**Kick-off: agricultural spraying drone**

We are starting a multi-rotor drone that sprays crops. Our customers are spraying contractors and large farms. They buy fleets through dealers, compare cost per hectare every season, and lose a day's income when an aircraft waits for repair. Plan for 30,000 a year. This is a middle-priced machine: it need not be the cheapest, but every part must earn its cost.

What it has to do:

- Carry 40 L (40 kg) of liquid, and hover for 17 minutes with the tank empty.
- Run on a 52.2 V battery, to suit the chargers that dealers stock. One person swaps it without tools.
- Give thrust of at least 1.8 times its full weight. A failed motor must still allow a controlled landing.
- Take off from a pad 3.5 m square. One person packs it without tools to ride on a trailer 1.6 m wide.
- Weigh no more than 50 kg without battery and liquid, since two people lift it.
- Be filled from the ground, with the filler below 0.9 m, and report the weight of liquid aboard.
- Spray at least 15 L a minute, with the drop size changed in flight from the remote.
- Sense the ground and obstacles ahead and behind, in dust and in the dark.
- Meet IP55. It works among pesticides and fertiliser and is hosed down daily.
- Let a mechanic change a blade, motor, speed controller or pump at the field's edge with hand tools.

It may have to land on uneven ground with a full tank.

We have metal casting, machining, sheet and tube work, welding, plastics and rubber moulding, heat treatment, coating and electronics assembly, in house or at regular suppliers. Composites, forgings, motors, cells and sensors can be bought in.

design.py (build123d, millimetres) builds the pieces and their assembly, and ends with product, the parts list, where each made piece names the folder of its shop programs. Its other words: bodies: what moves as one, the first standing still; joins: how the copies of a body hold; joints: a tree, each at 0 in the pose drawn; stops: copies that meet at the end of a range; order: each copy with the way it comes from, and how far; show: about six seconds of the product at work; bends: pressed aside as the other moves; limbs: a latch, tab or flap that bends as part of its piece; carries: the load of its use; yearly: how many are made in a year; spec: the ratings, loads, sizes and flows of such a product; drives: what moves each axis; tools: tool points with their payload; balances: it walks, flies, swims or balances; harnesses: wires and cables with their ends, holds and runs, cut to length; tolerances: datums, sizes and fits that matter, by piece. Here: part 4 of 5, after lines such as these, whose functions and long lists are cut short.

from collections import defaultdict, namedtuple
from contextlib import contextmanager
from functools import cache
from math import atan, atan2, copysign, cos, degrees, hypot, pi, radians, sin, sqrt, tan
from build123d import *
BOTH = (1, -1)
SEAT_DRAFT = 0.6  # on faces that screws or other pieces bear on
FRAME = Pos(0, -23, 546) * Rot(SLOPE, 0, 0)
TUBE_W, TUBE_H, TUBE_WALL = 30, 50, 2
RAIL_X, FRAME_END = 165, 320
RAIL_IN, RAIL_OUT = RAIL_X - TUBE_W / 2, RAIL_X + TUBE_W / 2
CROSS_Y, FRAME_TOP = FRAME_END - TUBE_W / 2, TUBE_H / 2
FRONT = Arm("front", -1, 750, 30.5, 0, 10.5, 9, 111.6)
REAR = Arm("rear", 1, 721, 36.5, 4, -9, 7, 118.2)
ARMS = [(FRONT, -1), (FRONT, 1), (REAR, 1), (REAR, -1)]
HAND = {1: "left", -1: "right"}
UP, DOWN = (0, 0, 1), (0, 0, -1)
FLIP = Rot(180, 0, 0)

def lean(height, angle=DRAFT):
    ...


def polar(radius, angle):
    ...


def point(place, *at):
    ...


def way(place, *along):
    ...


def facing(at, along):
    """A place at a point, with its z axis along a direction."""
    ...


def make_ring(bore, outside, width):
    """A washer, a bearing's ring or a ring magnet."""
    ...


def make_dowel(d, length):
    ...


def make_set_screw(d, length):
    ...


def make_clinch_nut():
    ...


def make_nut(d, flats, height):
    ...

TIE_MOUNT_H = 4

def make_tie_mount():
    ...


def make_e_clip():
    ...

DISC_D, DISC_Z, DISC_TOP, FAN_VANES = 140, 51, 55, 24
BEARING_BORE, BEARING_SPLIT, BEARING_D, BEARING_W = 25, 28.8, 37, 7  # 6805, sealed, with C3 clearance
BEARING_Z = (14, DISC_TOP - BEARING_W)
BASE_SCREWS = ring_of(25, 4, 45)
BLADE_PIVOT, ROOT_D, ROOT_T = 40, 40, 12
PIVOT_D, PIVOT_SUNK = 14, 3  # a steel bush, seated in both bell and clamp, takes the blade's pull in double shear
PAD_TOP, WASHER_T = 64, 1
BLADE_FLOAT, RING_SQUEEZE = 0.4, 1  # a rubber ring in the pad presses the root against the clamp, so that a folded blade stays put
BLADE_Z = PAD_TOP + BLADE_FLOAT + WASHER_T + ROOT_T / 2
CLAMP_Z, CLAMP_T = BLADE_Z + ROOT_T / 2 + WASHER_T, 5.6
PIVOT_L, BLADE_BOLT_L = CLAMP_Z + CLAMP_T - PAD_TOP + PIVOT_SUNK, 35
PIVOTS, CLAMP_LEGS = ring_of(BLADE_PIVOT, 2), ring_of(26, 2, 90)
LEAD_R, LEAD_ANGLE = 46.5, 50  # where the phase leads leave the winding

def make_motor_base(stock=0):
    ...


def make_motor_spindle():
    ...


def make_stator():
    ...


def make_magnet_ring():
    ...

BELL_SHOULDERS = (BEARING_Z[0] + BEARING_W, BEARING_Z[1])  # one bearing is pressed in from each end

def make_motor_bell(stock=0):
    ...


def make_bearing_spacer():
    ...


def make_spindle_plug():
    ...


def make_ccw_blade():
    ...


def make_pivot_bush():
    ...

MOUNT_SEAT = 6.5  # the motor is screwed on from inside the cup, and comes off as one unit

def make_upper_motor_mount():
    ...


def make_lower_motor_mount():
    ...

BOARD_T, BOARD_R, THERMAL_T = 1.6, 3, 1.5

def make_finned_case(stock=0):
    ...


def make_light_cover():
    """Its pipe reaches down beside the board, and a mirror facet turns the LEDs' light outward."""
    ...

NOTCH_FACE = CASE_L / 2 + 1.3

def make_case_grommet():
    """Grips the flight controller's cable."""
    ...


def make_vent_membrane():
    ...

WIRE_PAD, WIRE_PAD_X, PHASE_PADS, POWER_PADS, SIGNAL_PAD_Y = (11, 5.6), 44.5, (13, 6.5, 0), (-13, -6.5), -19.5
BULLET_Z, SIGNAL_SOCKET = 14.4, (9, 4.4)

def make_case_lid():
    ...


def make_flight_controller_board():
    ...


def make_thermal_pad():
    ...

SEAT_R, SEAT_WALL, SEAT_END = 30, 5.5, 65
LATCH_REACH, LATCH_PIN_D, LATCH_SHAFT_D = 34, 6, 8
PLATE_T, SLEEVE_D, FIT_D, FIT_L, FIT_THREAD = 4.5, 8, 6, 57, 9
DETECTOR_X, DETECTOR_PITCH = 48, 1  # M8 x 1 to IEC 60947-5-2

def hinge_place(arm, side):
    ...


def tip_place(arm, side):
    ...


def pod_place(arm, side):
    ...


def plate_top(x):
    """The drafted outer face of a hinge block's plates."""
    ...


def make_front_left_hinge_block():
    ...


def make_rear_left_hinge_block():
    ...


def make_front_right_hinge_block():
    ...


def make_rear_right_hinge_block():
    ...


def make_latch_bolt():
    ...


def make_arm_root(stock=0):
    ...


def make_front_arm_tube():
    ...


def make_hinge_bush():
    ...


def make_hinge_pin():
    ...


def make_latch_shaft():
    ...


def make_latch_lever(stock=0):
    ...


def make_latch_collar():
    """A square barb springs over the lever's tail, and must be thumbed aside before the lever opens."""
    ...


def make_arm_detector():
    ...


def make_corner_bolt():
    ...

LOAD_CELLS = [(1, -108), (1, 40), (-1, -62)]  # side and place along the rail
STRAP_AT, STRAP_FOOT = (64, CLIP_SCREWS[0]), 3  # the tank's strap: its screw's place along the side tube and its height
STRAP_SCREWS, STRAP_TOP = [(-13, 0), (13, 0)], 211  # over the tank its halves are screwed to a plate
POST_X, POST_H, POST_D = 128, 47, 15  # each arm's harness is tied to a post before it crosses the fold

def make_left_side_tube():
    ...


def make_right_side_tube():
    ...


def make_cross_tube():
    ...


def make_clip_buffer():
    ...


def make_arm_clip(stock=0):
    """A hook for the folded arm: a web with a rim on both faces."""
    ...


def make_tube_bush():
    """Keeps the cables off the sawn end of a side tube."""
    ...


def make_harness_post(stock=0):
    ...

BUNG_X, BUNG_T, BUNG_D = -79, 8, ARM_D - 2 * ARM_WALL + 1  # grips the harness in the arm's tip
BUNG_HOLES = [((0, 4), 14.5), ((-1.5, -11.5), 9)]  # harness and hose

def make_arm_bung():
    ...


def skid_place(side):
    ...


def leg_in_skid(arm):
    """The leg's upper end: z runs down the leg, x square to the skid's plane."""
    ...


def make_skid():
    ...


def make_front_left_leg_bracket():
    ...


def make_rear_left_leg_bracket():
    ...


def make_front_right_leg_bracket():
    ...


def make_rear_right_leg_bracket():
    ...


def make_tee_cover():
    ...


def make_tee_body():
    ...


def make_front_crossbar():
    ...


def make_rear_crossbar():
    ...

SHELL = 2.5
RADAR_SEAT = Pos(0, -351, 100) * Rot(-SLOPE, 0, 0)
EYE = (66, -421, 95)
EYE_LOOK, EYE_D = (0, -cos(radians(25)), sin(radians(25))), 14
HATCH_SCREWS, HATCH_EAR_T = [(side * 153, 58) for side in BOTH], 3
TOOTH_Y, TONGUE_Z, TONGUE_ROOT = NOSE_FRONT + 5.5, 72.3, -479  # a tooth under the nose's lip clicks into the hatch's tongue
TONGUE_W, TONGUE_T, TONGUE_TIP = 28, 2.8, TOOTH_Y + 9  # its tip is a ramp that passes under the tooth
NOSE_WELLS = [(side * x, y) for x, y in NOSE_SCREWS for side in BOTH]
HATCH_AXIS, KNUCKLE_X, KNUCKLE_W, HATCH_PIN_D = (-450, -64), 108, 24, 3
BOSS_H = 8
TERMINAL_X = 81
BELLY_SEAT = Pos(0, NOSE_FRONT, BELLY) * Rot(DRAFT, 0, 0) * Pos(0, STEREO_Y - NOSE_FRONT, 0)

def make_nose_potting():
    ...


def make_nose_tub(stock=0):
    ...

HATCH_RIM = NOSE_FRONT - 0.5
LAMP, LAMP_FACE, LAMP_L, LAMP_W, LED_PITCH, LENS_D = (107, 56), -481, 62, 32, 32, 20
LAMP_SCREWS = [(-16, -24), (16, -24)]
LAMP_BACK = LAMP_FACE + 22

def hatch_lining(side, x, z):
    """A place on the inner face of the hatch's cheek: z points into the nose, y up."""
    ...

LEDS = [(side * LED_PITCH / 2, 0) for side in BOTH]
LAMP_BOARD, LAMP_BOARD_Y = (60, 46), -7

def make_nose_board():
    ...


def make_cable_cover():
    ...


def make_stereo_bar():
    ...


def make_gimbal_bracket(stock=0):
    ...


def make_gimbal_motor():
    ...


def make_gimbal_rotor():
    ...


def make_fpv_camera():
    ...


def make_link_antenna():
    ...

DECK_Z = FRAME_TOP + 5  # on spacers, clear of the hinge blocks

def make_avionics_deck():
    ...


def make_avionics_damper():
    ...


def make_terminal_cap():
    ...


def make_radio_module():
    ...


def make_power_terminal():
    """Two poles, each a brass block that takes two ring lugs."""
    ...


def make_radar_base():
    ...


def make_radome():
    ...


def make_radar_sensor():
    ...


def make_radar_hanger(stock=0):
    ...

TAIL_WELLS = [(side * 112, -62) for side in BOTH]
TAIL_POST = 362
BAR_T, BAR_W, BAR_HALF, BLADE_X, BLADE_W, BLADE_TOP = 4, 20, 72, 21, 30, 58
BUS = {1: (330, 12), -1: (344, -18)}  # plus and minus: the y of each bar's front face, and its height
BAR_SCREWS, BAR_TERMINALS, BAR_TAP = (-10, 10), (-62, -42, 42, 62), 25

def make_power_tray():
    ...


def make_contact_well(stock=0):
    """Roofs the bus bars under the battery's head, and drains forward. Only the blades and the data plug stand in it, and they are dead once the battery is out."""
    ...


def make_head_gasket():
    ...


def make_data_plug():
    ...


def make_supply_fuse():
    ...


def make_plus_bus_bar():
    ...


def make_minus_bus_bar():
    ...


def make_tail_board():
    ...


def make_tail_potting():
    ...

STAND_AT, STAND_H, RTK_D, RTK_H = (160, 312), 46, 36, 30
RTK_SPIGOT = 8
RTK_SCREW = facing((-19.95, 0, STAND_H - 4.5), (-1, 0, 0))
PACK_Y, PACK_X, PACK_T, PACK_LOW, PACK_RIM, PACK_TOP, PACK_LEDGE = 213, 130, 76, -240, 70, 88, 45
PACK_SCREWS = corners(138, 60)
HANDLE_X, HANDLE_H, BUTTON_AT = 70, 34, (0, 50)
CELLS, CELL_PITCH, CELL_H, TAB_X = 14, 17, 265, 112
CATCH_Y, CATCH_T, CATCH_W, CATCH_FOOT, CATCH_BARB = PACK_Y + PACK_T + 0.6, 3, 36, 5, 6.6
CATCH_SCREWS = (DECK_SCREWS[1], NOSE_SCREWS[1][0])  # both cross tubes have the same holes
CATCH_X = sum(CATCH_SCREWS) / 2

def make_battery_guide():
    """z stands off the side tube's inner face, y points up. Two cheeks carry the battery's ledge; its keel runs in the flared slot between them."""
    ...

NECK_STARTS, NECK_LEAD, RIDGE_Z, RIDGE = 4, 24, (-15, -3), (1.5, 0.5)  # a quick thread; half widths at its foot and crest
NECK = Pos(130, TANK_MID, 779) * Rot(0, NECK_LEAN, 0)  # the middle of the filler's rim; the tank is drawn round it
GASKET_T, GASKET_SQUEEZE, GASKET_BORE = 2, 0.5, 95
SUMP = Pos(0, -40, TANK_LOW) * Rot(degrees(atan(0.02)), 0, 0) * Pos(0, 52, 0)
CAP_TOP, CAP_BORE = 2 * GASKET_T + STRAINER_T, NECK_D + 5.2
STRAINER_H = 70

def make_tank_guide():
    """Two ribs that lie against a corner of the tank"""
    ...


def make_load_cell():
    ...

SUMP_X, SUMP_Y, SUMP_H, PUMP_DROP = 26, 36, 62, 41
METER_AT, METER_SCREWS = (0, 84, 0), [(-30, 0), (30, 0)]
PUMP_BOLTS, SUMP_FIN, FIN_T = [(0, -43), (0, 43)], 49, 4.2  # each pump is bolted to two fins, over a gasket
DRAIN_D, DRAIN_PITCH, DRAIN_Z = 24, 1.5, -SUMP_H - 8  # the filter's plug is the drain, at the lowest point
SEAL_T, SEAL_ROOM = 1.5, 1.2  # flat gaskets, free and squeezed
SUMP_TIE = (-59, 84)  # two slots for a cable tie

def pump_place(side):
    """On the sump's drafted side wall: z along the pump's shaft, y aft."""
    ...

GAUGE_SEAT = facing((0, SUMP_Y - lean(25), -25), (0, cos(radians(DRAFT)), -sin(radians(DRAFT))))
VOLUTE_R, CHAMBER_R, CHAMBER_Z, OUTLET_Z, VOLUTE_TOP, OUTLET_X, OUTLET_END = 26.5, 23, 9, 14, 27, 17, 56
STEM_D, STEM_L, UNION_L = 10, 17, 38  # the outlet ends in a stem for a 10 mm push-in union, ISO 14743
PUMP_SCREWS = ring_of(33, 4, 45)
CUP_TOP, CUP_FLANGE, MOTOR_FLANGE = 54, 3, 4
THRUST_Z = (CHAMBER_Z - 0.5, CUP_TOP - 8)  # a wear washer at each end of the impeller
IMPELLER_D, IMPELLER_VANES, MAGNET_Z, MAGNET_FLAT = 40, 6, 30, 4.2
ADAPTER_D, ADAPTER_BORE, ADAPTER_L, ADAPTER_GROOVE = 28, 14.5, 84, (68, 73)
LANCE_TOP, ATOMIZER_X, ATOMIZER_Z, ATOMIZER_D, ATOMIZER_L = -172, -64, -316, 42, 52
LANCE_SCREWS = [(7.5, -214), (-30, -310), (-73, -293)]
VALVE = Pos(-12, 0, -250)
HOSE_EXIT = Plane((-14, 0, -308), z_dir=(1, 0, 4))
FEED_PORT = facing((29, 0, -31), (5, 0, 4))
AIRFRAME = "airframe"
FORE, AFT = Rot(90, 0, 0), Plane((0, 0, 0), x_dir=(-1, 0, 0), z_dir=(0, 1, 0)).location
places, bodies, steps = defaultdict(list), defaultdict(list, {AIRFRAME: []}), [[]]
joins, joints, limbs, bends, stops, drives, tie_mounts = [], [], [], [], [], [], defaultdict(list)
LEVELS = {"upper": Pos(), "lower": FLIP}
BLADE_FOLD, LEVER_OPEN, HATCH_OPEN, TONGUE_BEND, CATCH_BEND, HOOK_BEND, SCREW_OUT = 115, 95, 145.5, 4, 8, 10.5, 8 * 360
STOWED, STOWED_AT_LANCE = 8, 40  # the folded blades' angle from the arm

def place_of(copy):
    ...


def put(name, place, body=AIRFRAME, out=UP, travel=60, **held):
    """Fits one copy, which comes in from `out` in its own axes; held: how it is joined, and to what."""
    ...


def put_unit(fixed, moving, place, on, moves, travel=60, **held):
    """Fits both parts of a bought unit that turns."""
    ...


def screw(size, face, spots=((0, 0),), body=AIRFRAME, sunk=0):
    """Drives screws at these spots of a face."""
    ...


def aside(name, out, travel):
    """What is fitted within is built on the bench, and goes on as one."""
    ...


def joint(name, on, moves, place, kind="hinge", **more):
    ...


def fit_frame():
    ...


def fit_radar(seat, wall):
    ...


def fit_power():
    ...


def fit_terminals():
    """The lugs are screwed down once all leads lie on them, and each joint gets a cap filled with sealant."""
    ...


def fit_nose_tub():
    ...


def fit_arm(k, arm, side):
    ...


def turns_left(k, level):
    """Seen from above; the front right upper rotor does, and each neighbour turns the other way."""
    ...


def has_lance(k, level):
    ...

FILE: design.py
def fit_motor(k, level, motor, angle):
    """Builds one motor on the bench and screws it to its mount."""
    arm, rotor, heading = f"arm {k}", f"{level} rotor {k}", way(motor.inverse(), *polar(1, angle), 0)
    hub = motor * Rot(0, 0, degrees(atan2(heading.Y, heading.X)))
    with aside(f"{level} motor {k}", way(motor, *UP), 20):
        base = put("Motor base", motor, arm)
        spindle = put("Motor spindle", motor, arm, DOWN, 65, press=base)
        stator = put("Stator", motor, arm, glue=base)
        with aside(f"{level} bell {k}", way(motor, *UP), 60):
            bell = put("Motor bell", hub, rotor)
            put_unit("Bearing outer ring", "Bearing inner ring", hub * Pos(0, 0, BEARING_Z[0]), rotor, arm, 20, out=DOWN, press=bell)
            put("Bearing spacer", motor * Pos(0, 0, BELL_SHOULDERS[0]), arm, travel=50)
            put_unit("Bearing outer ring", "Bearing inner ring", hub * Pos(0, 0, BEARING_Z[1]), rotor, arm, 20, press=bell)
            magnets = put("Magnet ring", hub, rotor, DOWN, 50, glue=bell)
        if has_lance(k, level):
            put("Lance adapter", motor * Pos(0, 0, DISC_TOP), arm, travel=20, glue=spindle)  # 40 N m, with high-strength thread lock
        else:
            put("Spindle plug", motor * Pos(0, 0, DISC_TOP), arm, travel=20)
    screw("ISO4762 M6x16", motor * FLIP * Pos(0, 0, MOUNT_SEAT), BASE_SCREWS, arm)
    joint(rotor, arm, rotor, motor * Pos(0, 0, BEARING_Z[1]))
    drives.append({"joint": rotor, "by": [stator, magnets], "rated": 11, "peak": 19, "speed": 2500 * 6})
    return bell


def fit_blades(k, level, pod, bell, outward):
    """Builds one rotor, and gives the joint values at which its blades lie along the arm."""
    rotor, hub, lance, up = f"{level} rotor {k}", place_of(bell), has_lance(k, level), 1 if level == "upper" else -1
    heading = way(pod.inverse() * hub, 1, 0, 0)
    stowed = {rotor: round((90 - up * outward * (STOWED_AT_LANCE if lance else STOWED) - degrees(atan2(heading.Y, heading.X)) + 180) % 360 - 180)}
    for letter, half, fold in (("a", 0, 90), ("b", 180, -90)):
        pivot, name = hub * Rot(0, 0, half) * Pos(BLADE_PIVOT, 0), f"{level} blade {k}{letter}"
        put("Friction ring", pivot * Pos(0, 0, DISC_TOP - 0.7 * RING_SQUEEZE), rotor, travel=12, press=bell)
        put("Pivot bush", pivot * Pos(0, 0, PAD_TOP - PIVOT_SUNK), rotor, travel=10)
        put("Blade washer", pivot * Pos(0, 0, PAD_TOP + BLADE_FLOAT), rotor, travel=PIVOT_L)
        blade = put("CCW blade" if turns_left(k, level) else "CW blade", pivot * Pos(0, 0, BLADE_Z) * Rot(90 - 90 * up, 0, 0), name, (0, 0, up), PIVOT_L)
        washer = put("Blade washer", pivot * Pos(0, 0, CLAMP_Z - WASHER_T), rotor, travel=10)
        joint(name, rotor, name, pivot * Pos(0, 0, BLADE_Z), range=[-BLADE_FOLD, BLADE_FOLD], holds_by=[washer, blade])
        stowed[name] = fold
    clamp = put("Blade clamp", hub, rotor, travel=ADAPTER_L + 4 if lance else 32)
    screw("ISO7380 M5x40", hub * Pos(0, 0, CLAMP_Z + CLAMP_T), CLAMP_LEGS, rotor)
    for x, y in PIVOTS:
        put("Blade bolt", hub * Pos(x, y, CLAMP_Z + CLAMP_T), rotor, travel=BLADE_BOLT_L + 4)
    if not lance:
        put("Hub cap", hub * Pos(0, 0, CLAMP_Z + CLAMP_T), rotor, travel=10, snap=clamp)
    return stowed


def fit_lance(k, pod, body):
    axis, disc = pod * Pos(ATOMIZER_X, 0, ATOMIZER_Z), f"atomizer {k}"
    shell = put("Lance body", pod, body, (0, 1, 0), 40, clamp=f"Lance adapter-{k - 2}")
    valve = put("Solenoid valve", pod * VALVE, body, (0, -1, 0), 40, clamp=shell)
    motor = put_unit("Atomizer motor", "Atomizer shaft", axis, body, disc, 40, out=(0, -1, 0), clamp=shell)
    cover = put("Lance cover", pod, body, (0, -1, 0), 40, clamp=f"Lance adapter-{k - 2}")
    joins.extend([cover, held, "clamp"] for held in (valve, motor[0]))
    screw("TAPPING 2.9x16", pod * FORE * Pos(0, 0, 2.7), LANCE_SCREWS, body)
    put("Atomizer disc", axis * Pos(0, 0, -ATOMIZER_L - 9.5), disc, DOWN, 15)
    screw("ISO7380 M3x8", axis * Pos(0, 0, -ATOMIZER_L - 9.5) * FLIP, body=disc)
    joint(disc, body, disc, axis * Pos(0, 0, -ATOMIZER_L / 2))
    drives.append({"joint": disc, "by": motor, "rated": 0.08, "peak": 0.2, "speed": 12000 * 6})


def fit_pump(pump, name):
    with aside(f"{name} unit", way(pump, *UP), 15):
        volute = put("Pump volute", pump)
        put("Pump seal", pump * Pos(0, 0, VOLUTE_TOP - 0.8), travel=10)
        put("Pump spindle", pump * Pos(0, 0, 2), travel=30, press=volute)
        put("Wear washer", pump * Pos(0, 0, THRUST_Z[0]), travel=50)
        with aside(f"{name} impeller", way(pump, *UP), 50):
            impeller = put("Impeller", pump, name)
            put("Impeller magnet", pump * Pos(0, 0, MAGNET_Z), name, travel=20, glue=impeller)
        put("Wear washer", pump * Pos(0, 0, THRUST_Z[1]), travel=12)
        put("Pump cup", pump, travel=35)
        motor = put_unit("Pump motor", "Pump magnet rotor", pump, AIRFRAME, name, 35)
        screw("TAPPING 2.9x16", pump * Pos(0, 0, VOLUTE_TOP + CUP_FLANGE + MOTOR_FLANGE), PUMP_SCREWS)
        put("Hose union", pump * facing((OUTLET_X, OUTLET_END - STEM_L, OUTLET_Z), (0, 1, 0)), travel=20, press=volute)
        put("Pump gasket", pump * Pos(0, 0, (SEAL_ROOM - SEAL_T) / 2), out=DOWN, travel=10)
    screw("ISO4762 M4x35", pump * Pos(0, 0, VOLUTE_TOP), PUMP_BOLTS)
    for spot in PUMP_BOLTS:
        put("Pump nut", pump * Pos(*spot) * FLIP * Pos(0, 0, FIN_T - 2 * lean(PUMP_DROP - 4)), travel=10)
    joint(name, AIRFRAME, name, pump * Pos(0, 0, MAGNET_Z))
    drives.append({"joint": name, "by": motor, "rated": 0.12, "peak": 0.3, "speed": 9000 * 6})


def fit_tank():
    with aside("tank", UP, 480):
        tank = put("Tank", NECK)
        sump = put("Sump", SUMP, out=DOWN, weld=tank)
        put("Drain gasket", SUMP * Pos(0, 0, DRAIN_Z - (SEAL_T + SEAL_ROOM) / 2), out=DOWN, travel=10)
        put("Outlet filter", SUMP * Pos(0, 0, DRAIN_Z - SEAL_ROOM), out=DOWN, travel=10 - DRAIN_Z)
        grommet = put("Gauge grommet", SUMP * GAUGE_SEAT, travel=12, snap=sump)
        put("Level gauge", SUMP * GAUGE_SEAT, travel=20, press=grommet)
        put("Flow meter", SUMP * Pos(METER_AT), out=(0, 1, 0))
        screw("ISO7380 M4x12", SUMP * Pos(METER_AT) * FLIP * Pos(0, 0, 3), METER_SCREWS)
        for side in BOTH:
            fit_pump(SUMP * pump_place(side), f"{HAND[side]} pump")
        with aside("strainer", way(NECK, *UP), STRAINER_H + 10):
            strainer = put("Strainer", NECK * Pos(0, 0, GASKET_T))
            put("Cap gasket", NECK * Pos(0, 0, -GASKET_SQUEEZE / 2), out=DOWN, travel=STRAINER_H + 5, press=strainer, rests=tank)
    joins.extend([tank, f"Load cell-{n + 1}", "rests"] for n in range(len(LOAD_CELLS)))
    with aside("cap", way(NECK, *UP), 24):
        cap = put("Tank cap", NECK, "cap")
        put("Cap gasket", NECK * Pos(0, 0, CAP_TOP - GASKET_T - GASKET_SQUEEZE), "cap", DOWN, 30, press=cap)
        put("Breather valve", NECK * Pos(0, 0, CAP_TOP), "cap", DOWN, 35, snap=cap)
    steps[-1][-1] |= {"lead": NECK_LEAD, "at": NECK.position}
    joint("cap", AIRFRAME, "cap", NECK, "screw", pitch=NECK_LEAD, range=[0, 360], comes_out=True)
    strap = Pos(*point(FRAME, 0, *STRAP_AT))
    put("Tank strap", strap, out=(1, 0, 0), travel=230)
    put("Strap plate", strap, out=(-1, 0, 0), travel=30)
    put("Tank strap", strap * Rot(0, 0, 180), out=(1, 0, 0), travel=230)
    screw("ISO7380 M3x6", strap * Pos(0, 0, STRAP_TOP), STRAP_SCREWS)
    for side in BOTH:
        screw("ISO7380 M4x8", facing(point(FRAME, side * (RAIL_OUT + STRAP_FOOT), *STRAP_AT), (side, 0, 0)))


def fit_covers():
    with aside("nose top", way(FRAME, *UP), 260):
        top = put("Nose top", FRAME)
        fit_radar(FRAME * RADAR_SEAT, SHELL)
        for side in BOTH:
            put("Stereo camera", FRAME * facing((side * EYE[0], *EYE[1:]), EYE_LOOK), travel=15, glue=top)
    screw("TAPPING 4.2x9.5", FRAME * Pos(0, 0, FRAME_TOP + SHELL), NOSE_WELLS)
    with aside("hatch", way(FRAME, 0, -1, 0), 40):
        hatch = put("Hatch", FRAME, "hatch")
        for side in BOTH:
            lamp = FRAME * Pos(side * LAMP[0], LAMP_BACK, LAMP[1]) * FORE
            bezel = put("Lamp bezel", lamp, "hatch", DOWN, 45, glue=hatch)
            for spot in LEDS:
                put("Lamp lens", lamp * Pos(*spot), "hatch", DOWN, 45, glue=bezel)
            put("Lamp board", lamp * Pos(0, LAMP_BOARD_Y, -BOARD_T), "hatch", DOWN, 30)
            screw("TAPPING 2.9x9.5", lamp * Rot(0, 180, 0) * Pos(0, 0, BOARD_T), LAMP_SCREWS, "hatch")
            tie_mounts[f"{HAND[side]} lamp"].append(put("Tie mount", FRAME * hatch_lining(side, 110, -5), "hatch", travel=30, glue=hatch))
    for side in BOTH:
        put("Hatch pin", FRAME * facing((side * (KNUCKLE_X - 16), *HATCH_AXIS), (side, 0, 0)), "hatch", travel=40, press=hatch)
    undone = {f"{HAND[side]} hatch screw": SCREW_OUT for side in BOTH}
    for name, spot in zip(undone, HATCH_SCREWS):
        ear = FRAME * FORE * Pos(*spot, HATCH_EAR_T - HATCH_RIM)
        screw("TAPPING 2.9x9.5", ear, body=name)
        joint(name, AIRFRAME, name, ear, "screw", pitch=1.305, range=[0, SCREW_OUT], comes_out=True)
    joint("hatch", AIRFRAME, "hatch", FRAME * facing((KNUCKLE_X, *HATCH_AXIS), (1, 0, 0)), range=[0, HATCH_OPEN], after={**undone, "hatch tongue": TONGUE_BEND}, holds_by=[top, hatch])
    limbs.append({"name": "hatch tongue", "of": hatch, "box": [[-TONGUE_W, TONGUE_ROOT + 3, TONGUE_Z - TONGUE_T - 0.3], [TONGUE_W, TONGUE_TIP + 1, TONGUE_Z + 0.3]],
                  "at": point(FRAME, 0, TONGUE_ROOT + 3, TONGUE_Z - TONGUE_T / 2), "axis": [-1, 0, 0], "range": [0, TONGUE_BEND]})
    for side in BOTH:
        foot = FRAME * Pos(side * STAND_AT[0], STAND_AT[1], plate_top(STAND_AT[0])) * Rot(0, -side * SEAT_DRAFT, 0)
        put("Antenna stand", foot)
        screw("ISO7380 M4x8", foot * Pos(0, 0, SHELL))
        put("RTK antenna", foot * Pos(0, 0, STAND_H), travel=15)
        screw("ISO7380 M3x8", foot * RTK_SCREW)


def fit_tail_cover():
    put("Tail cover", FRAME, out=(0, 1, 0), travel=100)
    screw("TAPPING 4.2x13", FRAME * AFT * Pos(0, 0, TAIL_POST + SHELL), TAIL_WELLS)


PACK = FRAME * Pos(0, PACK_Y, 0)


def fit_battery():
    pack, floor = "battery", PACK_LOW + SHELL
    with aside(pack, way(FRAME, *UP), 350):
        case = put("Battery case", PACK, pack)
        cells = put("Cell stack", PACK * Pos(0, 0, floor), pack, travel=320, glue=case)
        put("Battery manager", PACK * Pos(0, 0, floor + CELL_H), pack, glue=cells)
        put("Battery socket", PACK, pack, glue=case)
        with aside("battery lid", way(FRAME, *UP), 40):
            put("Battery lid", PACK, pack, glue=case)
            put("Battery handle", PACK * Pos(0, 0, PACK_TOP), pack)
            for side in BOTH:
                washer = put("Sealing washer", PACK * Pos(side * HANDLE_X, 0, PACK_TOP - SHELL) * FLIP, pack, travel=25)
                screw("TAPPING 4.2x19", place_of(washer) * Pos(0, 0, SEAL_T), body=pack)
            put("Power button", PACK * Pos(*BUTTON_AT, PACK_TOP), pack, travel=25)
            put("Button nut", PACK * Pos(*BUTTON_AT, PACK_TOP - SHELL) * FLIP, pack, travel=20)
        screw("TAPPING 4.2x13", PACK * Pos(0, 0, PACK_RIM + SHELL), PACK_SCREWS, pack)
    catch = put("Battery catch", FRAME * Pos(CATCH_X, 0, 0))  # it is screwed on first, and the battery clicks in past it
    screw("TAPPING 4.2x13", FRAME * Pos(0, CROSS_Y, FRAME_TOP + CATCH_FOOT - 0.1), [(x, 0) for x in CATCH_SCREWS])
    limbs.append({"name": "battery catch", "of": catch, "box": [[-CATCH_W, CATCH_Y - 10, FRAME_TOP + 9], [CATCH_W, FRAME_END, PACK_TOP + 30]],
                  "at": point(FRAME, CATCH_X, CATCH_Y + CATCH_T / 2, FRAME_TOP + 9), "axis": [-1, 0, 0], "range": [0, CATCH_BEND]})
    joint(pack, AIRFRAME, pack, PACK, "slide", range=[0, 310], comes_out=True, after={"battery catch": CATCH_BEND}, holds_by="hand")  # lifted by its handle
    stops.append({"joint": pack, "at": 0, "between": [case, "Battery guide-1"]})


fit_frame()
fit_power()
fit_nose_tub()
for arm_number, (arm_sizes, arm_side) in enumerate(ARMS, 1):
    fit_arm(arm_number, arm_sizes, arm_side)
fit_terminals()
fit_covers()
fit_tank()
fit_tail_cover()
fit_battery()


# ---------------------------------------------------------------- sockets: reference, kind, place on the board, nets by pin

VOLTS, HOVER_AMPS, PEAK_AMPS = 52.2, 35, 89
PAYLOAD_BUS = ["CAN2_H", "CAN2_L"]
DRIVE_BUS = [[f"CAN1{leg}_H", f"CAN1{leg}_L"] for leg in ("", *"ABCD")]  # one line, out and back through each arm in turn
Socket = namedtuple("Socket", "ref kind at nets skip", defaults=(0,))  # skip: how many of the first pins stay empty
SOCKET_ROOM = {"W2": (3.6, -5.5, 3), "W3": (4.6, -5.5, 3.1), "W4": (5.6, -5.5, 3.1), "W6": (5, -7.5, 5.5), "W8": (6, -7.5, 5.2), "leads": (4.6, -1.6, 1.6)}  # sealed JST JWPF


def payload_nets(name):
    return [f"+52V_{name}", "GND", *PAYLOAD_BUS]


def arm_nets(k):
    return [*DRIVE_BUS[k - 1], "GND", f"PWM{k}_UPPER", *DRIVE_BUS[k], "GND", f"PWM{k}_LOWER"]


def sensor_nets(name):
    return [f"+12V_{name}", "GND", name]


# 12 V leaves the boards through two, three or eight poles, 52 V through four or six, so that no swap puts 52 V on a 12 V unit.
NOSE_SOCKETS = {
    "trunk": Socket("J1", "W6", (40, -22), ["+52V_NOSE", "GND", *DRIVE_BUS[2], *PAYLOAD_BUS]),
    "arm 1": Socket("J2", "W8", (-42, -7), arm_nets(1)),
    "arm 2": Socket("J3", "W8", (42, -7), arm_nets(2)),
    "flight controller": Socket("J4", "W8", (14, 34), ["+12V_FC", "GND", *DRIVE_BUS[0], *PAYLOAD_BUS]),
    "radio": Socket("J5", "W4", (34, 35), payload_nets("RADIO")),
    "radar": Socket("J6", "W4", (-8, 24), payload_nets("RADAR")),
    "gimbal": Socket("J7", "W8", (-22, -22), ["+12V_AUX", "GND", *PAYLOAD_BUS]),
    "lamp 1": Socket("J8", "W2", (8, -35), ["+12V_AUX", "LAMPS"]),
    "lamp 2": Socket("J9", "W2", (-8, -35), ["+12V_AUX", "LAMPS"]),
    "cell 1": Socket("J10", "W3", (44, 6), sensor_nets("CELL1")),
    "cell 2": Socket("J11", "W3", (44, 18), sensor_nets("CELL2")),
    "cell 3": Socket("J12", "W3", (-44, 18), sensor_nets("CELL3")),
    "detector 1": Socket("J13", "W3", (-44, -35), sensor_nets("ARM1")),
    "detector 2": Socket("J14", "W3", (44, -35), sensor_nets("ARM2")),
}
TAIL_SOCKETS = {
    "inlet": Socket("J1", "leads", (0, 18), ["VBAT", "GND"]),
    "trunk": Socket("J2", "W6", (-66, -5), NOSE_SOCKETS["trunk"].nets),
    "arm 3": Socket("J3", "W8", (-70, 20), arm_nets(3)),
    "arm 4": Socket("J4", "W8", (70, 20), arm_nets(4)),
    "lance motor 3": Socket("J5", "W4", (-54, 13), payload_nets("LANCE3")),
    "lance motor 4": Socket("J6", "W4", (54, 13), payload_nets("LANCE4")),
    "radar": Socket("J7", "W4", (-70, -20), payload_nets("RADAR")),
    "pump 1": Socket("J8", "W4", (54, -9), payload_nets("PUMP1")),
    "detector 3": Socket("J9", "W3", (-87, 8), sensor_nets("ARM3")),
    "detector 4": Socket("J10", "W3", (87, 8), sensor_nets("ARM4")),
    "gauge": Socket("J11", "W3", (68, -20), sensor_nets("LEVEL")),
    "battery": Socket("J12", "W4", (-22, -2), ["GND_DATA", *PAYLOAD_BUS], 1),
    "lance valve 3": Socket("J13", "W2", (-54, 2), ["+12V", "VALVE3"]),
    "lance valve 4": Socket("J14", "W2", (54, 2), ["+12V", "VALVE4"]),
    "pump 2": Socket("J15", "W6", (41, -18), [*payload_nets("PUMP2"), *PAYLOAD_BUS]),  # the second pair goes to the flow meter
    "meter": Socket("J16", "W3", (54, -20), sensor_nets("LEVEL")[:2]),
}

# ---------------------------------------------------------------- wiring and hoses
# Battery rail, 52.2 V: cells > manager (switch, pre-charge and fuse, worked by the power button) > socket > bus bars. It carries 400 A, and 800 A for 10 s;
#   the drives and the tail board take 291 A at most without end, and 723 A at full thrust. The manager reports charge and faults on CAN2.
#   Rear arms hang on the bus bars, front arms on the power terminals at the end of the two feeds. Each rotor has its speed controller
#   (35 A, peak 89 A, limited by its own shunts) and three phase leads. The button cuts all drives; in flight the remote stops them.
# The drive bus CAN1 runs from the flight controller through all eight controllers to its terminator on the tail board, in twisted pairs, screened in the arms.
#   Each controller also has a PWM line from the nose or tail board, which is commanded over CAN2.
# Tail board, behind a 15 A fuse; from it fused 52.2 V: each pump and atomizer 3 A, rear radar 1 A, trunk to the nose 2 A (radio and front radar 1 A each).
# 12 V 1 A, tail board, behind a 1 A fuse: both valves, and through resettable fuses flow meter, level gauge and rear arm detectors.
# 12 V 1 A, nose board: only the flight controller. A second, fused 12 V 1 A backs it up, and feeds gimbal motor, lamps and,
#   each through a resettable fuse, load cells and front arm detectors.
# Pumps, atomizers, gimbal, radars, flow meter, battery and radio share the payload bus CAN2. Cameras and antennas end at the radio module.

CUT_LENGTHS = {
    **{f"arm {k}": [835, 115, 125, 125, 150, 150, 54, 54] for k in (1, 2)},
    **{f"arm {k}": [815, 130, 135, 135, 150, 150, 95, 90, 140, 38, 138, 258, 150] for k in (3, 4)},
    **{f"detector {k}": [255 if k < 3 else 240] for k in range(1, 5)},
    **{f"{level} phases {k}": [115] for level in LEVELS for k in range(1, 5)},
    "left pump hose": [215],
    "right pump hose": [195],
    "flight controller": [180],
    "radio": [145],
    "radar": [165],
    "gimbal": [155],
    "tail tap": [65],
    "tail supply": [155, 70],
    "battery": [130],
    "tank lead": [225, 80, 57, 68, 55, 45],
    "tank": [140, 225, 115, 135, 120],
    "plus socket link": [105],
    "minus socket link": [105],
    "battery data": [105],
    "left eye": [185],
    "left arm hose": [330, 1225],
    "left lance hose": [85],
    "right eye": [220],
    "right arm hose": [330, 1225],
    "right lance hose": [85],
    "stereo bar": [235],
    "FPV camera": [320],
    "rear radar": [240, 145, 195],
    "plus cell link": [41],
    "minus cell link": [41],
    "power button": [115],
    "left link": [275],
    "left lamp": [140, 110, 60],
    "right link": [315],
    "right lamp": [140, 110, 60],
    "cell 1": [280, 33],
    "cell 2": [285, 115, 75],
    "cell 3": [275, 85],
    "cell taps": [80],
}
Node = namedtuple("Node", "name kind words")
harnesses = []
NOSE_BOARD_COPY, TAIL_BOARD_COPY = "Nose board-1", "Tail board-1"
POLES = {1: ("plus", "VBAT", "red"), -1: ("minus", "GND", "black")}


def end(name, copy, by, at, out, place=None, row=None, **more):
    place = place or place_of(copy)
    return Node(name, "ends", {"on": copy, "by": by, "at": point(place, *at), "out": way(place, *out), **({"row": way(place, *row)} if row else {}), **more})


def on_board(name, copy, ref, **more):
    return Node(name, "ends", {"board": copy, "ref": ref, **more})


def hold(name, place, at, along, **how):
    return Node(name, "holds", {**how, "at": point(place, *at), "along": way(place, *along)})


def mount_ties(lead, d):
    return [hold(f"tie{k}", place_of(copy), (0, 0, TIE_MOUNT_H + d / 2), (0, 1, 0), tie=copy) for k, copy in enumerate(tie_mounts[lead], 1)]


def through(place, *spots, side=1):
    return [point(place, side * x, y, z) for x, y, z in spots]


def colour(net):
    return "black" if net == "GND" else "red" if net[0] == "+" else {"_H": "yellow", "_L": "green"}.get(net[-2:], "white")


def strands(nets, first, second, size, amps, skip=0):
    """Single wires, pin for pin; they start after `skip` pins of the first end."""
    return [[net, f"{first.name}.{skip + k}", f"{second.name}.{k}", f"{size} {colour(net)} silicone", 0.05 if "CAN" in net else amps] for k, net in enumerate(nets, 1)]


def harness(name, after, runs, covers=(), dressed=False, **content):
    """Each run lists its ends, holds and points; the free length to the next end or hold is taken from CUT_LENGTHS."""
    lengths, laid = iter(CUT_LENGTHS.get(name, ())), {"name": name, "after": after, "ends": {}, "holds": {}, "runs": [], **content}
    for k, run in enumerate(runs):
        via = []
        for stop in run:
            if isinstance(stop, Node):
                laid[stop.kind][stop.name] = stop.words
                via += [stop.name] if stop is run[-1] else [stop.name, next(lengths, 0)]
            else:
                via.append(stop)
        words = ({"cover": covers[k]} if k < len(covers) and covers[k] else {}) | ({"dressed": True} if dressed else {})
        laid["runs"].append({"via": via, **words} if words else via)
    harnesses.append(laid)


def cores(nets, amps=0.05, skip=(0, 0)):
    return [[net, str(skip[0] + k), str(skip[1] + k), colour(net), 0.05 if "CAN" in net else amps] for k, net in enumerate(nets, 1)]


def cable(name, after, run, kind, d, nets=(), amps=0.05, skip=0, **more):
    harness(name, after, [run], cables=[{"kind": kind, "d": d, "from": run[0].name, "to": run[-1].name, **({"cores": cores(nets, amps, (skip, 0))} if nets else {})}], **more)


def socket_of(name):
    """The plug at the nose or tail board, and its nets."""
    copy, socket = (NOSE_BOARD_COPY, NOSE_SOCKETS[name]) if name in NOSE_SOCKETS else (TAIL_BOARD_COPY, TAIL_SOCKETS[name])
    return on_board(name.replace(" ", ""), copy, socket.ref, keyed="housing colour and lead length", amps=3, fitted_in_place="lance" in name), socket.nets


def unit_cable(name, after, run, amps=0.05, **more):
    plug, nets = socket_of(name)
    nets = [net.replace("+12V_FC", "+12V_FC>+12V") for net in nets]
    cable(name, after, [plug, *run], f"{len(nets)}x0.14 twisted-pair cable", {3: 3.5, 4: 3.9, 6: 4.5}[len(nets)], nets, amps, **more)


def bar_lug(pole, x, out):
    y, z = BUS[pole]
    return end(POLES[pole][0], f"{POLES[pole][0].title()} bus bar-1", "ring M5", (x, y + BAR_T, z), out, FRAME, (0, 1, 0))


def stud_lug(name, pole, side, rise, stacked=0):
    at = (side * TERMINAL_X, -FRAME_END - SHELL - BOSS_H - 10 - stacked, pole * 12)
    return end(name, f"Power terminal-{1 + (side > 0)}", "ring M5", at, (side, 0, pole * rise), FRAME, (0, -1, 0))


def wire_arm(k, arm, side):
    hinge, tip, pod, (plug, nets) = hinge_place(arm, side), tip_place(arm, side), pod_place(arm, side), socket_of(f"arm {k}")
    root = hold("root", FRAME, (side * POST_X, arm.end * (FRAME_END + POST_H + 6.5), 0), (side, 0, 0), tie=f"Harness post-{k}")
    fork = hold("fork", tip, (BUNG_X + BUNG_T / 2, *BUNG_HOLES[0][0]), (1, 0, 0), by=f"Arm bung-{k}")
    runs = [[root, *through(FRAME, (170, arm.end * 372, 2), side=side), *through(hinge, (10, 30, 0), (28, 9, 0), (70, 0, 0), (arm.length - 200, 0, 0)), fork]]
    runs += [[plug, *through(FRAME, *([(46, -362, 6), (85, -376, 3)] if arm is FRONT else [(69, 368, -42), (76, 381, -14), (102, 378, -2)]), side=side), root]]
    lugs = [stud_lug(POLES[pole][0], pole, side, -0.3, 1.2) if arm is FRONT else bar_lug(pole, side * BAR_TERMINALS[2], (side, 0, -0.7 * pole)) for pole in BOTH]
    wires, lead = [], lambda first, second, pairs: {"kind": f"{len(pairs)}x0.14 screened twisted-pair cable", "d": 2.2 + len(pairs) / 5, "from": first, "to": second, "cores": pairs}
    cables = [lead("upper_can", "lower_can", cores([f"LINK{k}_CAN_H", f"LINK{k}_CAN_L"], skip=(4, 4)))]
    for n, (level, turn) in enumerate(LEVELS.items()):
        header, stator = (f"{name}-{2 * k - 1 + n}" for name in ("Controller header", "Stator"))
        power, phases = (end(name, header, "bullet", (NOTCH_FACE, -sum(pads) / len(pads), BULLET_Z), (1, 0, 0), row=(0, pads[0] - pads[1], 0), pitch=abs(pads[0] - pads[1]), mm2=6, amps=60)
                         for name, pads in ((level, POWER_PADS), ("pads", PHASE_PADS)))
        signal = end(f"{level}_can", header, "M8 6", (NOTCH_FACE, *SIGNAL_SOCKET), (1, 0, 0), keyed="lead length", fitted_in_place=True)
        runs.insert(2, [fork, *through(tip * turn, (-35, 8, -10), (-12, 13, -19), (-4, 28, -20), (-14, 39, -13)), signal])
        runs.append([fork, *through(tip * turn, (-35, 5, -2), (-10, 13, -3), (-1, 30, -3), (-18, 49, -6)), power])
        cables.append(lead(plug.name, signal.name, cores(nets[4 * n:4 * n + 4], skip=(4 * n, 0))))
        wires += [[net, f"{name}.1", f"{level}.{pin}", f"AWG10 {tint} silicone", HOVER_AMPS] for pin, (name, net, tint) in enumerate(POLES.values(), 1)]
        winding = end("winding", stator, "lead", (*polar(LEAD_R, LEAD_ANGLE), 0), DOWN, row=(*polar(1, LEAD_ANGLE - 90), 0), pitch=5.5)
        harness(f"{level} phases {k}", f"@{level} controller {k}", [[winding, *through(tip * turn, (24, 45, 38), (0, 55, 16), (-25, 52, 8)), phases]],
                wires=[[f"PHASE_{p}", f"winding.{pin}", f"pads.{pin}", "AWG10 black silicone", 45] for pin, p in enumerate("UVW", 1)])
    runs += [[lug, root] for lug in lugs]
    if arm is REAR:
        (plug, nets), (outlet, switched) = socket_of(f"lance motor {k}"), socket_of(f"lance valve {k}")
        split = hold("lance", pod, (-4, 8, -204), (-0.5, 0.2, -1))
        valve = end("valve", f"Solenoid valve-{k - 2}", "lead", (-8, 8, 14), UP)
        motor = end("atomizer", f"Atomizer motor-{k - 2}", "lead", (2, 8, 0), UP)
        runs += [[plug, *through(FRAME, (58, 368, -47), (85, 380, -10), side=side), root], [split, valve], [split, *through(pod, (-28, 8, -225), (-46, 8, -252), (-59, 8, -282)), motor],
                 [fork, *through(pod, (-30, 3, -4), (-6, 5, -26), (0, 5, -60), (0, 5, -130), (0, 5, -192)), split], [outlet, *through(FRAME, (58, 374, -57), (85, 384, -12), side=side), root]]
        wires += strands(nets, plug, motor, "AWG24", 1.9) + strands(switched, outlet, valve, "AWG24", 0.33)
    harness(f"arm {k}", f"Atomizer motor-{k - 2}" if arm is REAR else f"@lower controller {k}", runs, ["braid", *[None] * 7, "tape"], wires=wires, cables=cables)

    below = -side * arm.end
    inside = [(50, -368, -20), (110, -386, -16)] if arm is FRONT else [(90, 362, -52), (112, 384, -24)]
    unit_cable(f"detector {k}", f"Arm detector-{k}", [*through(FRAME, *inside, (165, arm.end * 380, -18), side=side), *through(hinge, (22, 38, below * 36)),
                                                     end("sensor", f"Arm detector-{k}", "lead", (DETECTOR_X - 2, 3.5, below * (SEAT_R + SEAT_WALL + 7)), (-0.5, 0.87, 0), hinge)])


def leg_tie(name, side, down, offset, along):
    """On a rear leg; offset and along are in the frame's axes."""
    at = point(FRAME.inverse() * skid_place(side) * leg_in_skid(REAR), 0, 0, down) + Vector(side * offset[0], *offset[1:])
    return hold(name, FRAME, at, (side * along[0], *along[1:]), tie=f"Skid-{BOTH.index(side) + 1}")


def coax(name, after, port, run, d=1.8, **more):
    socket = end("radio", "Radio module-1", "SMA", (-31, 11 * (port // 2) - 16.5, 8 + 11 * (port % 2)), (-1, 0, 0), keyed="coloured collar")
    cable(name, after, [*run, *through(FRAME, (38 - 2.5 * port, -325, 66), (34 - 2 * port, -292, 56)), socket], "coax", d, **more)


def wire_side(n, side):
    cover = "Radio module-1"
    for pole, (name, net, tint) in POLES.items():
        z, x = pole * 4.2 - 13.6, RAIL_X - 8  # the pair lies close together on the tube's floor, so that its field at the compass stays under 5 uT
        bend = [(120, 353, pole * 15), (140, 358, pole * 15), (x, 346, z + 5 * (pole > 0)), (x, 321, z)]
        way_round = through(FRAME, *bend, *((u, -v, w) for u, v, w in bend[:0:-1]), (124, -352, pole * 17), side=side)
        harness(f"{HAND[side]} {name} feed", cover, [[bar_lug(pole, side * BAR_TERMINALS[3], (side, 0, 0)), *way_round, stud_lug("stud", pole, side, 0.55)]],
                ["braid"], dressed=True, wires=[[net, f"{name}.1", "stud.1", f"AWG6 {tint} silicone", 2 * HOVER_AMPS]])
    x = RAIL_X + 8.5
    coax(f"{HAND[side]} RTK", f"RTK antenna-{n}", 5 + n, [end("antenna", f"RTK antenna-{n}", "lead", (0, 0, -RTK_SPIGOT), DOWN), *through(
        FRAME, (160, 332, 52), (166, 351, 39), (x, 343, 20), (x, 300, 19), (x, -300, 19), (168, -342, 21), (135, -362, 21), (95, -358, 40), (62, -345, 66), side=side)], dressed=True)
    coax(f"{HAND[side]} link", cover, 3 + n, [end("antenna", f"Link antenna-{n}", "SMA", (0, 0, 8), UP), *through(FRAME, (106, -392, 8), (88, -392, 40), (55, -362, 68), side=side)])
    coax(f"{HAND[side]} eye", cover, 1 + n, [end("camera", f"Stereo camera-{n}", "SMA", (0, 0, -9), DOWN), *through(FRAME, (58, -378, 70), (36, -372, 62), side=side)])

    plug, nets = socket_of(f"lamp {n}")
    lamp = on_board("lamp", f"Lamp board-{n}", "J1")
    floor, hatch = mount_ties(f"{HAND[side]} lamp", 2.4)
    harness(f"{HAND[side]} lamp", "Hatch pin-2",
            [[plug, *through(FRAME, (20, -365, -22), (75, -385, -28), side=side), floor, *through(FRAME, (108, -440, -35), side=side), hatch, *through(FRAME, (107, -440, 20), side=side), lamp]],
            wires=strands([f"{nets[0]}>+12V", f"{nets[1]}>GND"], plug, lamp, "AWG26", 0.25))

    hose = {"kind": "black PU hose 8x6", "d": 8}
    cable(f"{HAND[side]} pump hose", f"Pump nut-{2 * n}", [end("pump", f"Hose union-{n}", "fitting", (0, 0, UNION_L), UP), *through(SUMP, (38, 130, -36 - side * 14), (35, 168, 10), side=side),
                                                    end("meter", "Flow meter-1", "fitting", (side * 32, 27, 55), (0, 1, 0))], **hose)
    cable(f"{HAND[side]} arm hose", f"Atomizer motor-{n}", [
        end("meter", "Flow meter-1", "fitting", (side * 56, 4, 55), (side, 0, 0), after="@tank"), *through(FRAME, (115, 95, -252), (152, 190, -225), side=side), leg_tie("leg", side, 115, (-16.5, 0, -2), (-0.13, 0.6, 1)),
        *through(FRAME, (137, 324, -84), (128, 350, -48), (138, 378, -16), (172, 378, -10), side=side), *through(hinge_place(REAR, side), (10, 32, -side * 11), (32, 8, -side * 12), (80, 0, -side * 14), (500, 0, -side * 14)),
        *through(pod_place(REAR, side), (-60, -2, -10), (-14, -3, -22), (0, -3, -60), (0, -3, -130), (0, -3, -192)), end("valve", f"Solenoid valve-{n}", "fitting", (0, 0, 20), UP)], **hose)
    cable(f"{HAND[side]} lance hose", f"Atomizer motor-{n}", [end("valve", f"Solenoid valve-{n}", "fitting", (0, 0, -20), DOWN), *through(pod_place(REAR, side), tuple(HOSE_EXIT.origin), (-20, 0, -328)),
                                                               end("atomizer", f"Atomizer motor-{n}", "fitting", FEED_PORT.position, way(FEED_PORT, *UP))], "white PU hose 8x6", 8)


def wire_nose():
    after, x = "Radio module-1", RAIL_X + 8.5
    unit_cable("trunk", after, [*through(FRAME, (52, -368, -7), (110, -363, -10), (136, -361, -11), (162, -350, 0), (x, -305, 0), (x, 305, 0), (162, 350, 0), (138, 361, -12), (115, 363, -22), (76, 368, -62)), on_board("tail", TAIL_BOARD_COPY, TAIL_SOCKETS["trunk"].ref)], 1, dressed=True)
    unit_cable("flight controller", after, [*through(FRAME, (16, -360, 53), (18, -355, 72), (16, -310, 70), (22, -278, 66), (4, -258, 65.4)), on_board("controller", "Flight controller board-1", "J1", after="Case grommet-1", fitted_in_place=True)], 0.2)
    unit_cable("radio", after, [*through(FRAME, (44, -368, 50), (72, -360, 50), (76, -325, 49)), end("module", after, "JST PA 4", (-22, -24, 16), (0, -1, 0), row=(1, 0, 0))], 0.3)
    unit_cable("radar", after, [*through(FRAME, (-18, -372, 20), (-14, -392, 36)), end("sensor", "Radar sensor-2", "M8 4", (0, 0, 0), DOWN)], 0.35)
    belly = FRAME * BELLY_SEAT
    unit_cable("gimbal", after, [*through(belly, (-30, 36, 22), (-32, 30, 0), (-36, 36, -50)), end("motor", "Gimbal motor-1", "lead", (17.5, 0, 6), (1, 0, 0))], 0.4)
    coax("stereo bar", after, 0, [end("camera", "Stereo bar-1", "SMA", (15, 0, 0), UP), *through(FRAME, (22, -412, 30), (36, -370, 66))])
    coax("FPV camera", after, 1, [end("camera", "FPV camera-1", "lead", (22, 0, 0), (1, 0, 0)), *through(belly, (42, 8, -62), (38, 28, -28), (32, 30, 0)), *through(FRAME, (34, -392, 35), (38, -365, 66))], 1.1)
    for n, (side, _) in enumerate(LOAD_CELLS, 1):
        ties = mount_ties(f"cell {n}", 3.6)
        unit_cable(f"cell {n}", after, [*through(FRAME, (56, -366, 20 + 6 * n), (92, -352, 42), (118, -322, 42), (144, -280, 40), (148, -222, 33), side=side), *ties, end("cell", f"Load cell-{n}", "lead", (0, -40, 3.5), (0, -1, 0))])


def wire_tail():
    inlet = on_board("inlet", TAIL_BOARD_COPY, TAIL_SOCKETS["inlet"].ref, after=TAIL_BOARD_COPY)
    plus, minus = (bar_lug(pole, pole * BAR_TAP, DOWN) for pole in BOTH)
    fed, fused = (end("fuse", "Supply fuse-1", "lead", (side * 14, 0, 7), (side, 0, rise)) for side, rise in ((1, 0), (-1, 1)))
    harness("tail tap", "@plus bus bar", [[plus, *through(FRAME, (28, 333, -14), (48, 331, -27)), fed]], wires=[["VBAT", "plus.1", "fuse.1", "AWG16 red silicone", 11]])
    harness("tail supply", "@minus bus bar", [[inlet, *through(FRAME, (14, 360, -42), (60, 364, -33), (100, 352, -30)), fused], [inlet, *through(FRAME, (-8, 358, -54), (-22, 356, -52)), minus]],
            wires=[["VBAT", "fuse.1", "inlet.1", "AWG16 red silicone", 11], ["GND", "minus.1", "inlet.2", "AWG16 black silicone", 11]])
    unit_cable("battery", "@contact well", [*through(FRAME, (22, 378, -50), (21, 368, -15), (21, 353, 6)), end("plug", "Data plug-1", "lead", (0, 0, -6), DOWN)], skip=TAIL_SOCKETS["battery"].skip)
    socket, down = TAIL_SOCKETS["radar"], (0.13, 0.16, -1)
    cable("rear radar", "@contact well", [on_board("tail", TAIL_BOARD_COPY, socket.ref), *through(FRAME, (85, 368, -86), (125, 358, -90), (134, 326, -96), (146, 334, -122), (163, 342, -160)),
                                         *(leg_tie(f"tie{k}", 1, at, (0, 14.3, 2.3), down) for k, at in enumerate((160, 300), 1)), *through(place_of("Radar sensor-1"), (0, 12, -90)),
                                         end("sensor", "Radar sensor-1", "M8 4", (0, 0, 0), DOWN)], "4x0.14 twisted-pair cable", 3.9, socket.nets, 0.35)
    # The tank's harness parts at a plug beside the leg, so that the tank lifts out with the covers on.
    outlets = [socket_of(name) for name in ("pump 1", "pump 2", "meter", "gauge")]
    fork, nets, wires = hold("fork", FRAME, (-84, 380, -84), (-1, 0, 0)), [], []
    socket, plug = (Node("plug", "ends", {"by": "M17 17", "at": point(FRAME, -126, 226, -266), "out": way(FRAME, -0.35, 0.87, 0.35) * sense, "mates": f"{other}.plug"})
                    for sense, other in ((1, "tank"), (-1, "tank lead")))
    runs = [[fork, *through(FRAME, (-126, 362, -88), (-134, 326, -94), (-142, 305, -125)), leg_tie("leg", -1, 160, (-16, 0, -2), (0.13, -0.8, -1)), socket]]
    for (outlet, pins), amps in zip(outlets, (2.3, 2.3, 0.1, 0.05)):
        runs.append([outlet, fork])
        wires += strands(pins, socket, outlet, "AWG24", amps, len(nets))
        nets += pins
    harness("tank lead", "@contact well", runs, ["braid"], wires=wires)
    sump = hold("sump", SUMP, (*SUMP_TIE, -6.6), (0, -1, 0), tie="Sump-1")
    pumps = [end(f"pump{n}", f"Pump motor-{n}", "lead", (0, 26, 80), (0, 1, 0)) for n in (1, 2)]
    meter, gauge = end("meter", "Flow meter-1", "lead", (-46, 0, 15), (-1, 0, 0)), end("gauge", "Level gauge-1", "lead", (0, 0, 12), UP)
    runs = [[plug, sump],
            [sump, *through(SUMP, (-30, 56, -11), (40, 60, -14), (90, 66, -36)), pumps[0]], [sump, *through(SUMP, (-68, 54, -14), (-94, 62, -36)), pumps[1]],
            [sump, *through(SUMP, (-50, 108, -10), (-15, 100, -14), (0, 72, -24)), gauge], [sump, *through(SUMP, (-68, 64, -12), (-90, 72, -4), (-82, 84, 14)), meter]]
    wires = [wire for skip, count, unit, amps in ((0, 4, pumps[0], 2.3), (4, 4, pumps[1], 2.3), (8, 4, meter, 0.1), (12, 3, gauge, 0.05)) for wire in strands(nets[skip:skip + count], plug, unit, "AWG24", amps, skip)]
    harness("tank", "@tank", runs, ["braid"] * len(runs), wires=wires)


def wire_battery():
    after, top, amps = "Battery socket-1", PACK_LOW + SHELL + CELL_H, 4 * HOVER_AMPS
    for pole, (name, net, tint) in POLES.items():
        links = [("cell", end("a", "Cell stack-1", "weld", (pole * TAB_X, -25, top + 9), (-pole, 0, 0), PACK, (0, 1, 0), pitch=11), end("b", "Battery manager-1", "weld", (pole * 70, -25, top + 9), (pole, 0, 0), PACK, (0, 1, 0), pitch=11)),
                 ("socket", end("a", "Battery manager-1", "weld", (pole * BLADE_X, 5, top + 10), (0, 1, 0), PACK, (1, 0, 0), pitch=11), end("b", after, "weld", (pole * BLADE_X, 108, 48), (0, -1, 0), PACK, (1, 0, 0), pitch=11))]
        for link, *ends in links:
            harness(f"{name} {link} link", after, [ends], wires=[[net if link == "socket" else f"CELLS_{name.upper()}", f"a.{pin}", f"b.{pin}", f"AWG2 {tint} silicone", amps] for pin in (1, 2)])
    manager, button = end("manager", "Battery manager-1", "JST GH 2", (-55, 5, 10), (0, 1, 0), row=(1, 0, 0)), end("button", "Power button-1", "JST GH 2", (0, 0, -16), DOWN, row=(1, 0, 0))
    taps, cells = end("manager", "Battery manager-1", "JST PHD 2x9", (54, 5, 10), (0, 1, 0), row=(1, 0, 0)), end("cells", "Cell stack-1", "lead", (54, 52, CELL_H), UP, row=(1, 0, 0), pitch=1.2)
    harness("cell taps", after, [[taps, *through(PACK, (54, 26, 44), (54, 40, 56)), cells]], wires=strands([*(f"TAP{n}" for n in range(CELLS + 1)), "NTC", "NTC_GND"], taps, cells, "AWG26", 0.1))
    port, contacts = end("manager", "Battery manager-1", "JST GH 3", (0, 5, 15), (0, 1, 0), row=(1, 0, 0)), end("contacts", after, "lead", (0, 108, 56), (0, -1, 0), row=(1, 0, 0), pitch=1.5)
    harness("battery data", after, [[port, contacts]], ["twisted"], wires=strands(TAIL_SOCKETS["battery"].nets, port, contacts, "AWG26", 0.05))
    harness("power button", after, [[manager, *through(PACK, (-60, 45, 50), (-25, 55, 58)), button]], wires=strands(["BUTTON", "GND"], manager, button, "AWG26", 0.01))


for arm_number, (arm_sizes, arm_side) in enumerate(ARMS, 1):
    wire_arm(arm_number, arm_sizes, arm_side)
for side_number, frame_side in enumerate(BOTH, 1):
    wire_side(side_number, frame_side)
wire_nose()
wire_tail()
wire_battery()

if __name__ == "__main__":
    assembly = Compound(children=[
        places["Left side tube"][0] * make_left_side_tube(),  # Left side tube-1
        *[at * make_cross_tube() for at in places["Cross tube"]],  # Cross tube
        places["Right side tube"][0] * make_right_side_tube(),  # Right side tube-1
        *[at * make_ring(FIT_D + 0.05, SLEEVE_D, TUBE_H) for at in places["Bolt sleeve"]],  # Bolt sleeve
        *[at * make_tube_bush() for at in places["Tube bush"]],  # Tube bush
        *[at * make_harness_post() for at in places["Harness post"]],  # Harness post
        places["Front right hinge block"][0] * make_front_right_hinge_block(),  # Front right hinge block-1
        places["Front left hinge block"][0] * make_front_left_hinge_block(),  # Front left hinge block-1
        places["Rear left hinge block"][0] * make_rear_left_hinge_block(),  # Rear left hinge block-1
        places["Rear right hinge block"][0] * make_rear_right_hinge_block(),  # Rear right hinge block-1
        *[at * make_skid() for at in places["Skid"]],  # Skid
        places["Front left leg bracket"][0] * make_front_left_leg_bracket(),  # Front left leg bracket-1
        places["Rear left leg bracket"][0] * make_rear_left_leg_bracket(),  # Rear left leg bracket-1
        places["Front right leg bracket"][0] * make_front_right_leg_bracket(),  # Front right leg bracket-1
        places["Rear right leg bracket"][0] * make_rear_right_leg_bracket(),  # Rear right leg bracket-1
        *[at * make_corner_bolt() for at in places["Corner bolt"]],  # Corner bolt
        places["Front crossbar"][0] * make_front_crossbar(),  # Front crossbar-1
        *[at * make_tee_body() for at in places["Tee body"]],  # Tee body
        *[at * make_tee_cover() for at in places["Tee cover"]],  # Tee cover
        places["Rear crossbar"][0] * make_rear_crossbar(),  # Rear crossbar-1
        places["Radar hanger"][0] * make_radar_hanger(),  # Radar hanger-1
        *[at * make_radar_base() for at in places["Radar base"]],  # Radar base
        *[at * make_radar_sensor() for at in places["Radar sensor"]],  # Radar sensor
        *[at * make_radome() for at in places["Radome"]],  # Radome
        *[at * make_arm_clip() for at in places["Arm clip"]],  # Arm clip
        *[at * make_clip_buffer() for at in places["Clip buffer"]],  # Clip buffer
        *[at * make_battery_guide() for at in places["Battery guide"]],  # Battery guide
        *[at * make_tank_guide() for at in places["Tank guide"]],  # Tank guide
        *[at * make_load_cell() for at in places["Load cell"]],  # Load cell
        *[at * make_tie_mount() for at in places["Tie mount"]],  # Tie mount
        places["Power tray"][0] * make_power_tray(),  # Power tray-1
        places["Plus bus bar"][0] * make_plus_bus_bar(),  # Plus bus bar-1
        *[at * make_clinch_nut() for at in places["Clinch nut"]],  # Clinch nut
        places["Minus bus bar"][0] * make_minus_bus_bar(),  # Minus bus bar-1
        places["Tail board"][0] * make_tail_board(),  # Tail board-1
        places["Tail potting"][0] * make_tail_potting(),  # Tail potting-1
        places["Supply fuse"][0] * make_supply_fuse(),  # Supply fuse-1
        places["Contact well"][0] * make_contact_well(),  # Contact well-1
        places["Data plug"][0] * make_data_plug(),  # Data plug-1
        places["Head gasket"][0] * make_head_gasket(),  # Head gasket-1
        places["Nose tub"][0] * make_nose_tub(),  # Nose tub-1
        *[at * make_cable_cover() for at in places["Cable cover"]],  # Cable cover
        *[at * make_link_antenna() for at in places["Link antenna"]],  # Link antenna
        *[at * make_nut(8, 13, 4) for at in places["Antenna nut"]],  # Antenna nut
        places["Stereo bar"][0] * make_stereo_bar(),  # Stereo bar-1
        places["Gimbal bracket"][0] * make_gimbal_bracket(),  # Gimbal bracket-1
        places["Gimbal motor"][0] * make_gimbal_motor(),  # Gimbal motor-1
        places["Gimbal rotor"][0] * make_gimbal_rotor(),  # Gimbal rotor-1
        places["FPV camera"][0] * make_fpv_camera(),  # FPV camera-1
        places["Set screw"][0] * make_set_screw(3, 12),  # Set screw-1
        places["Nose board"][0] * make_nose_board(),  # Nose board-1
        places["Nose potting"][0] * make_nose_potting(),  # Nose potting-1
        *[at * make_power_terminal() for at in places["Power terminal"]],  # Power terminal
        *[at * make_nut(5, 8, 4.7) for at in places["Terminal nut"]],  # Terminal nut
        *[at * make_terminal_cap() for at in places["Terminal cap"]],  # Terminal cap
        *[at * make_ring(4.4, 14, DECK_Z - FRAME_TOP) for at in places["Deck spacer"]],  # Deck spacer
        places["Avionics deck"][0] * make_avionics_deck(),  # Avionics deck-1
        *[at * make_avionics_damper() for at in places["Avionics damper"]],  # Avionics damper
        *[at * make_nut(3, 5.5, 2.4) for at in places["Damper nut"]],  # Damper nut
        *[at * make_case_lid() for at in places["Case lid"]],  # Case lid
        *[at * make_finned_case() for at in places["Finned case"]],  # Finned case
        *[at * make_light_cover() for at in places["Light cover"]],  # Light cover
        *[at * make_thermal_pad() for at in places["Thermal pad"]],  # Thermal pad
        places["Flight controller board"][0] * make_flight_controller_board(),  # Flight controller board-1
        places["Case grommet"][0] * make_case_grommet(),  # Case grommet-1
        places["Vent membrane"][0] * make_vent_membrane(),  # Vent membrane-1
        places["Radio module"][0] * make_radio_module(),  # Radio module-1
        *[at * make_arm_root() for at in places["Arm root"]],  # Arm root
        *[at * make_hinge_bush() for at in places["Hinge bush"]],  # Hinge bush
        *[at * make_front_arm_tube() for at in places["Front arm tube"]],  # Front arm tube
        *[at * make_latch_collar() for at in places["Latch collar"]],  # Latch collar
        *[at * make_arm_bung() for at in places["Arm bung"]],  # Arm bung
        *[at * make_latch_bolt() for at in places["Latch bolt"]],  # Latch bolt
        *[at * make_nut(6, 10, 3) for at in places["Latch nut"]],  # Latch nut
        *[at * make_upper_motor_mount() for at in places["Upper motor mount"]],  # Upper motor mount
        *[at * make_lower_motor_mount() for at in places["Lower motor mount"]],  # Lower motor mount
        *[at * make_hinge_pin() for at in places["Hinge pin"]],  # Hinge pin
        *[at * make_ring(6.4, 18, 1.6) for at in places["Hinge washer"]],  # Hinge washer
        *[at * make_arm_detector() for at in places["Arm detector"]],  # Arm detector
        *[at * make_nut(8, 13, 4) for at in places["Detector nut"]],  # Detector nut
        *[at * make_latch_lever() for at in places["Latch lever"]],  # Latch lever
        *[at * make_dowel(LATCH_PIN_D, 35) for at in places["Latch pin"]],  # Latch pin
        *[at * make_latch_shaft() for at in places["Latch shaft"]],  # Latch shaft
        *[at * make_e_clip() for at in places["E-clip"]],  # E-clip
        *[at * make_motor_base() for at in places["Motor base"]],  # Motor base
        *[at * make_motor_spindle() for at in places["Motor spindle"]],  # Motor spindle
        *[at * make_stator() for at in places["Stator"]],  # Stator
        *[at * make_motor_bell() for at in places["Motor bell"]],  # Motor bell
        *[at * make_magnet_ring() for at in places["Magnet ring"]],  # Magnet ring
        *[at * make_ring(BEARING_SPLIT + 0.2, BEARING_D, BEARING_W) for at in places["Bearing outer ring"]],  # Bearing outer ring
        *[at * make_ring(BEARING_BORE, BEARING_SPLIT, BEARING_W) for at in places["Bearing inner ring"]],  # Bearing inner ring
        *[at * make_bearing_spacer() for at in places["Bearing spacer"]],  # Bearing spacer
        *[at * make_spindle_plug() for at in places["Spindle plug"]],  # Spindle plug
        *[at * make_ring(18, 26, PAD_TOP - DISC_TOP + BLADE_FLOAT + RING_SQUEEZE) for at in places["Friction ring"]],  # Friction ring
        *[at * make_pivot_bush() for at in places["Pivot bush"]],  # Pivot bush
        *[at * make_ring(PIVOT_D + 0.3, 38, WASHER_T) for at in places["Blade washer"]],  # Blade washer
        *[at * make_ccw_blade() for at in places["CCW blade"]],  # CCW blade
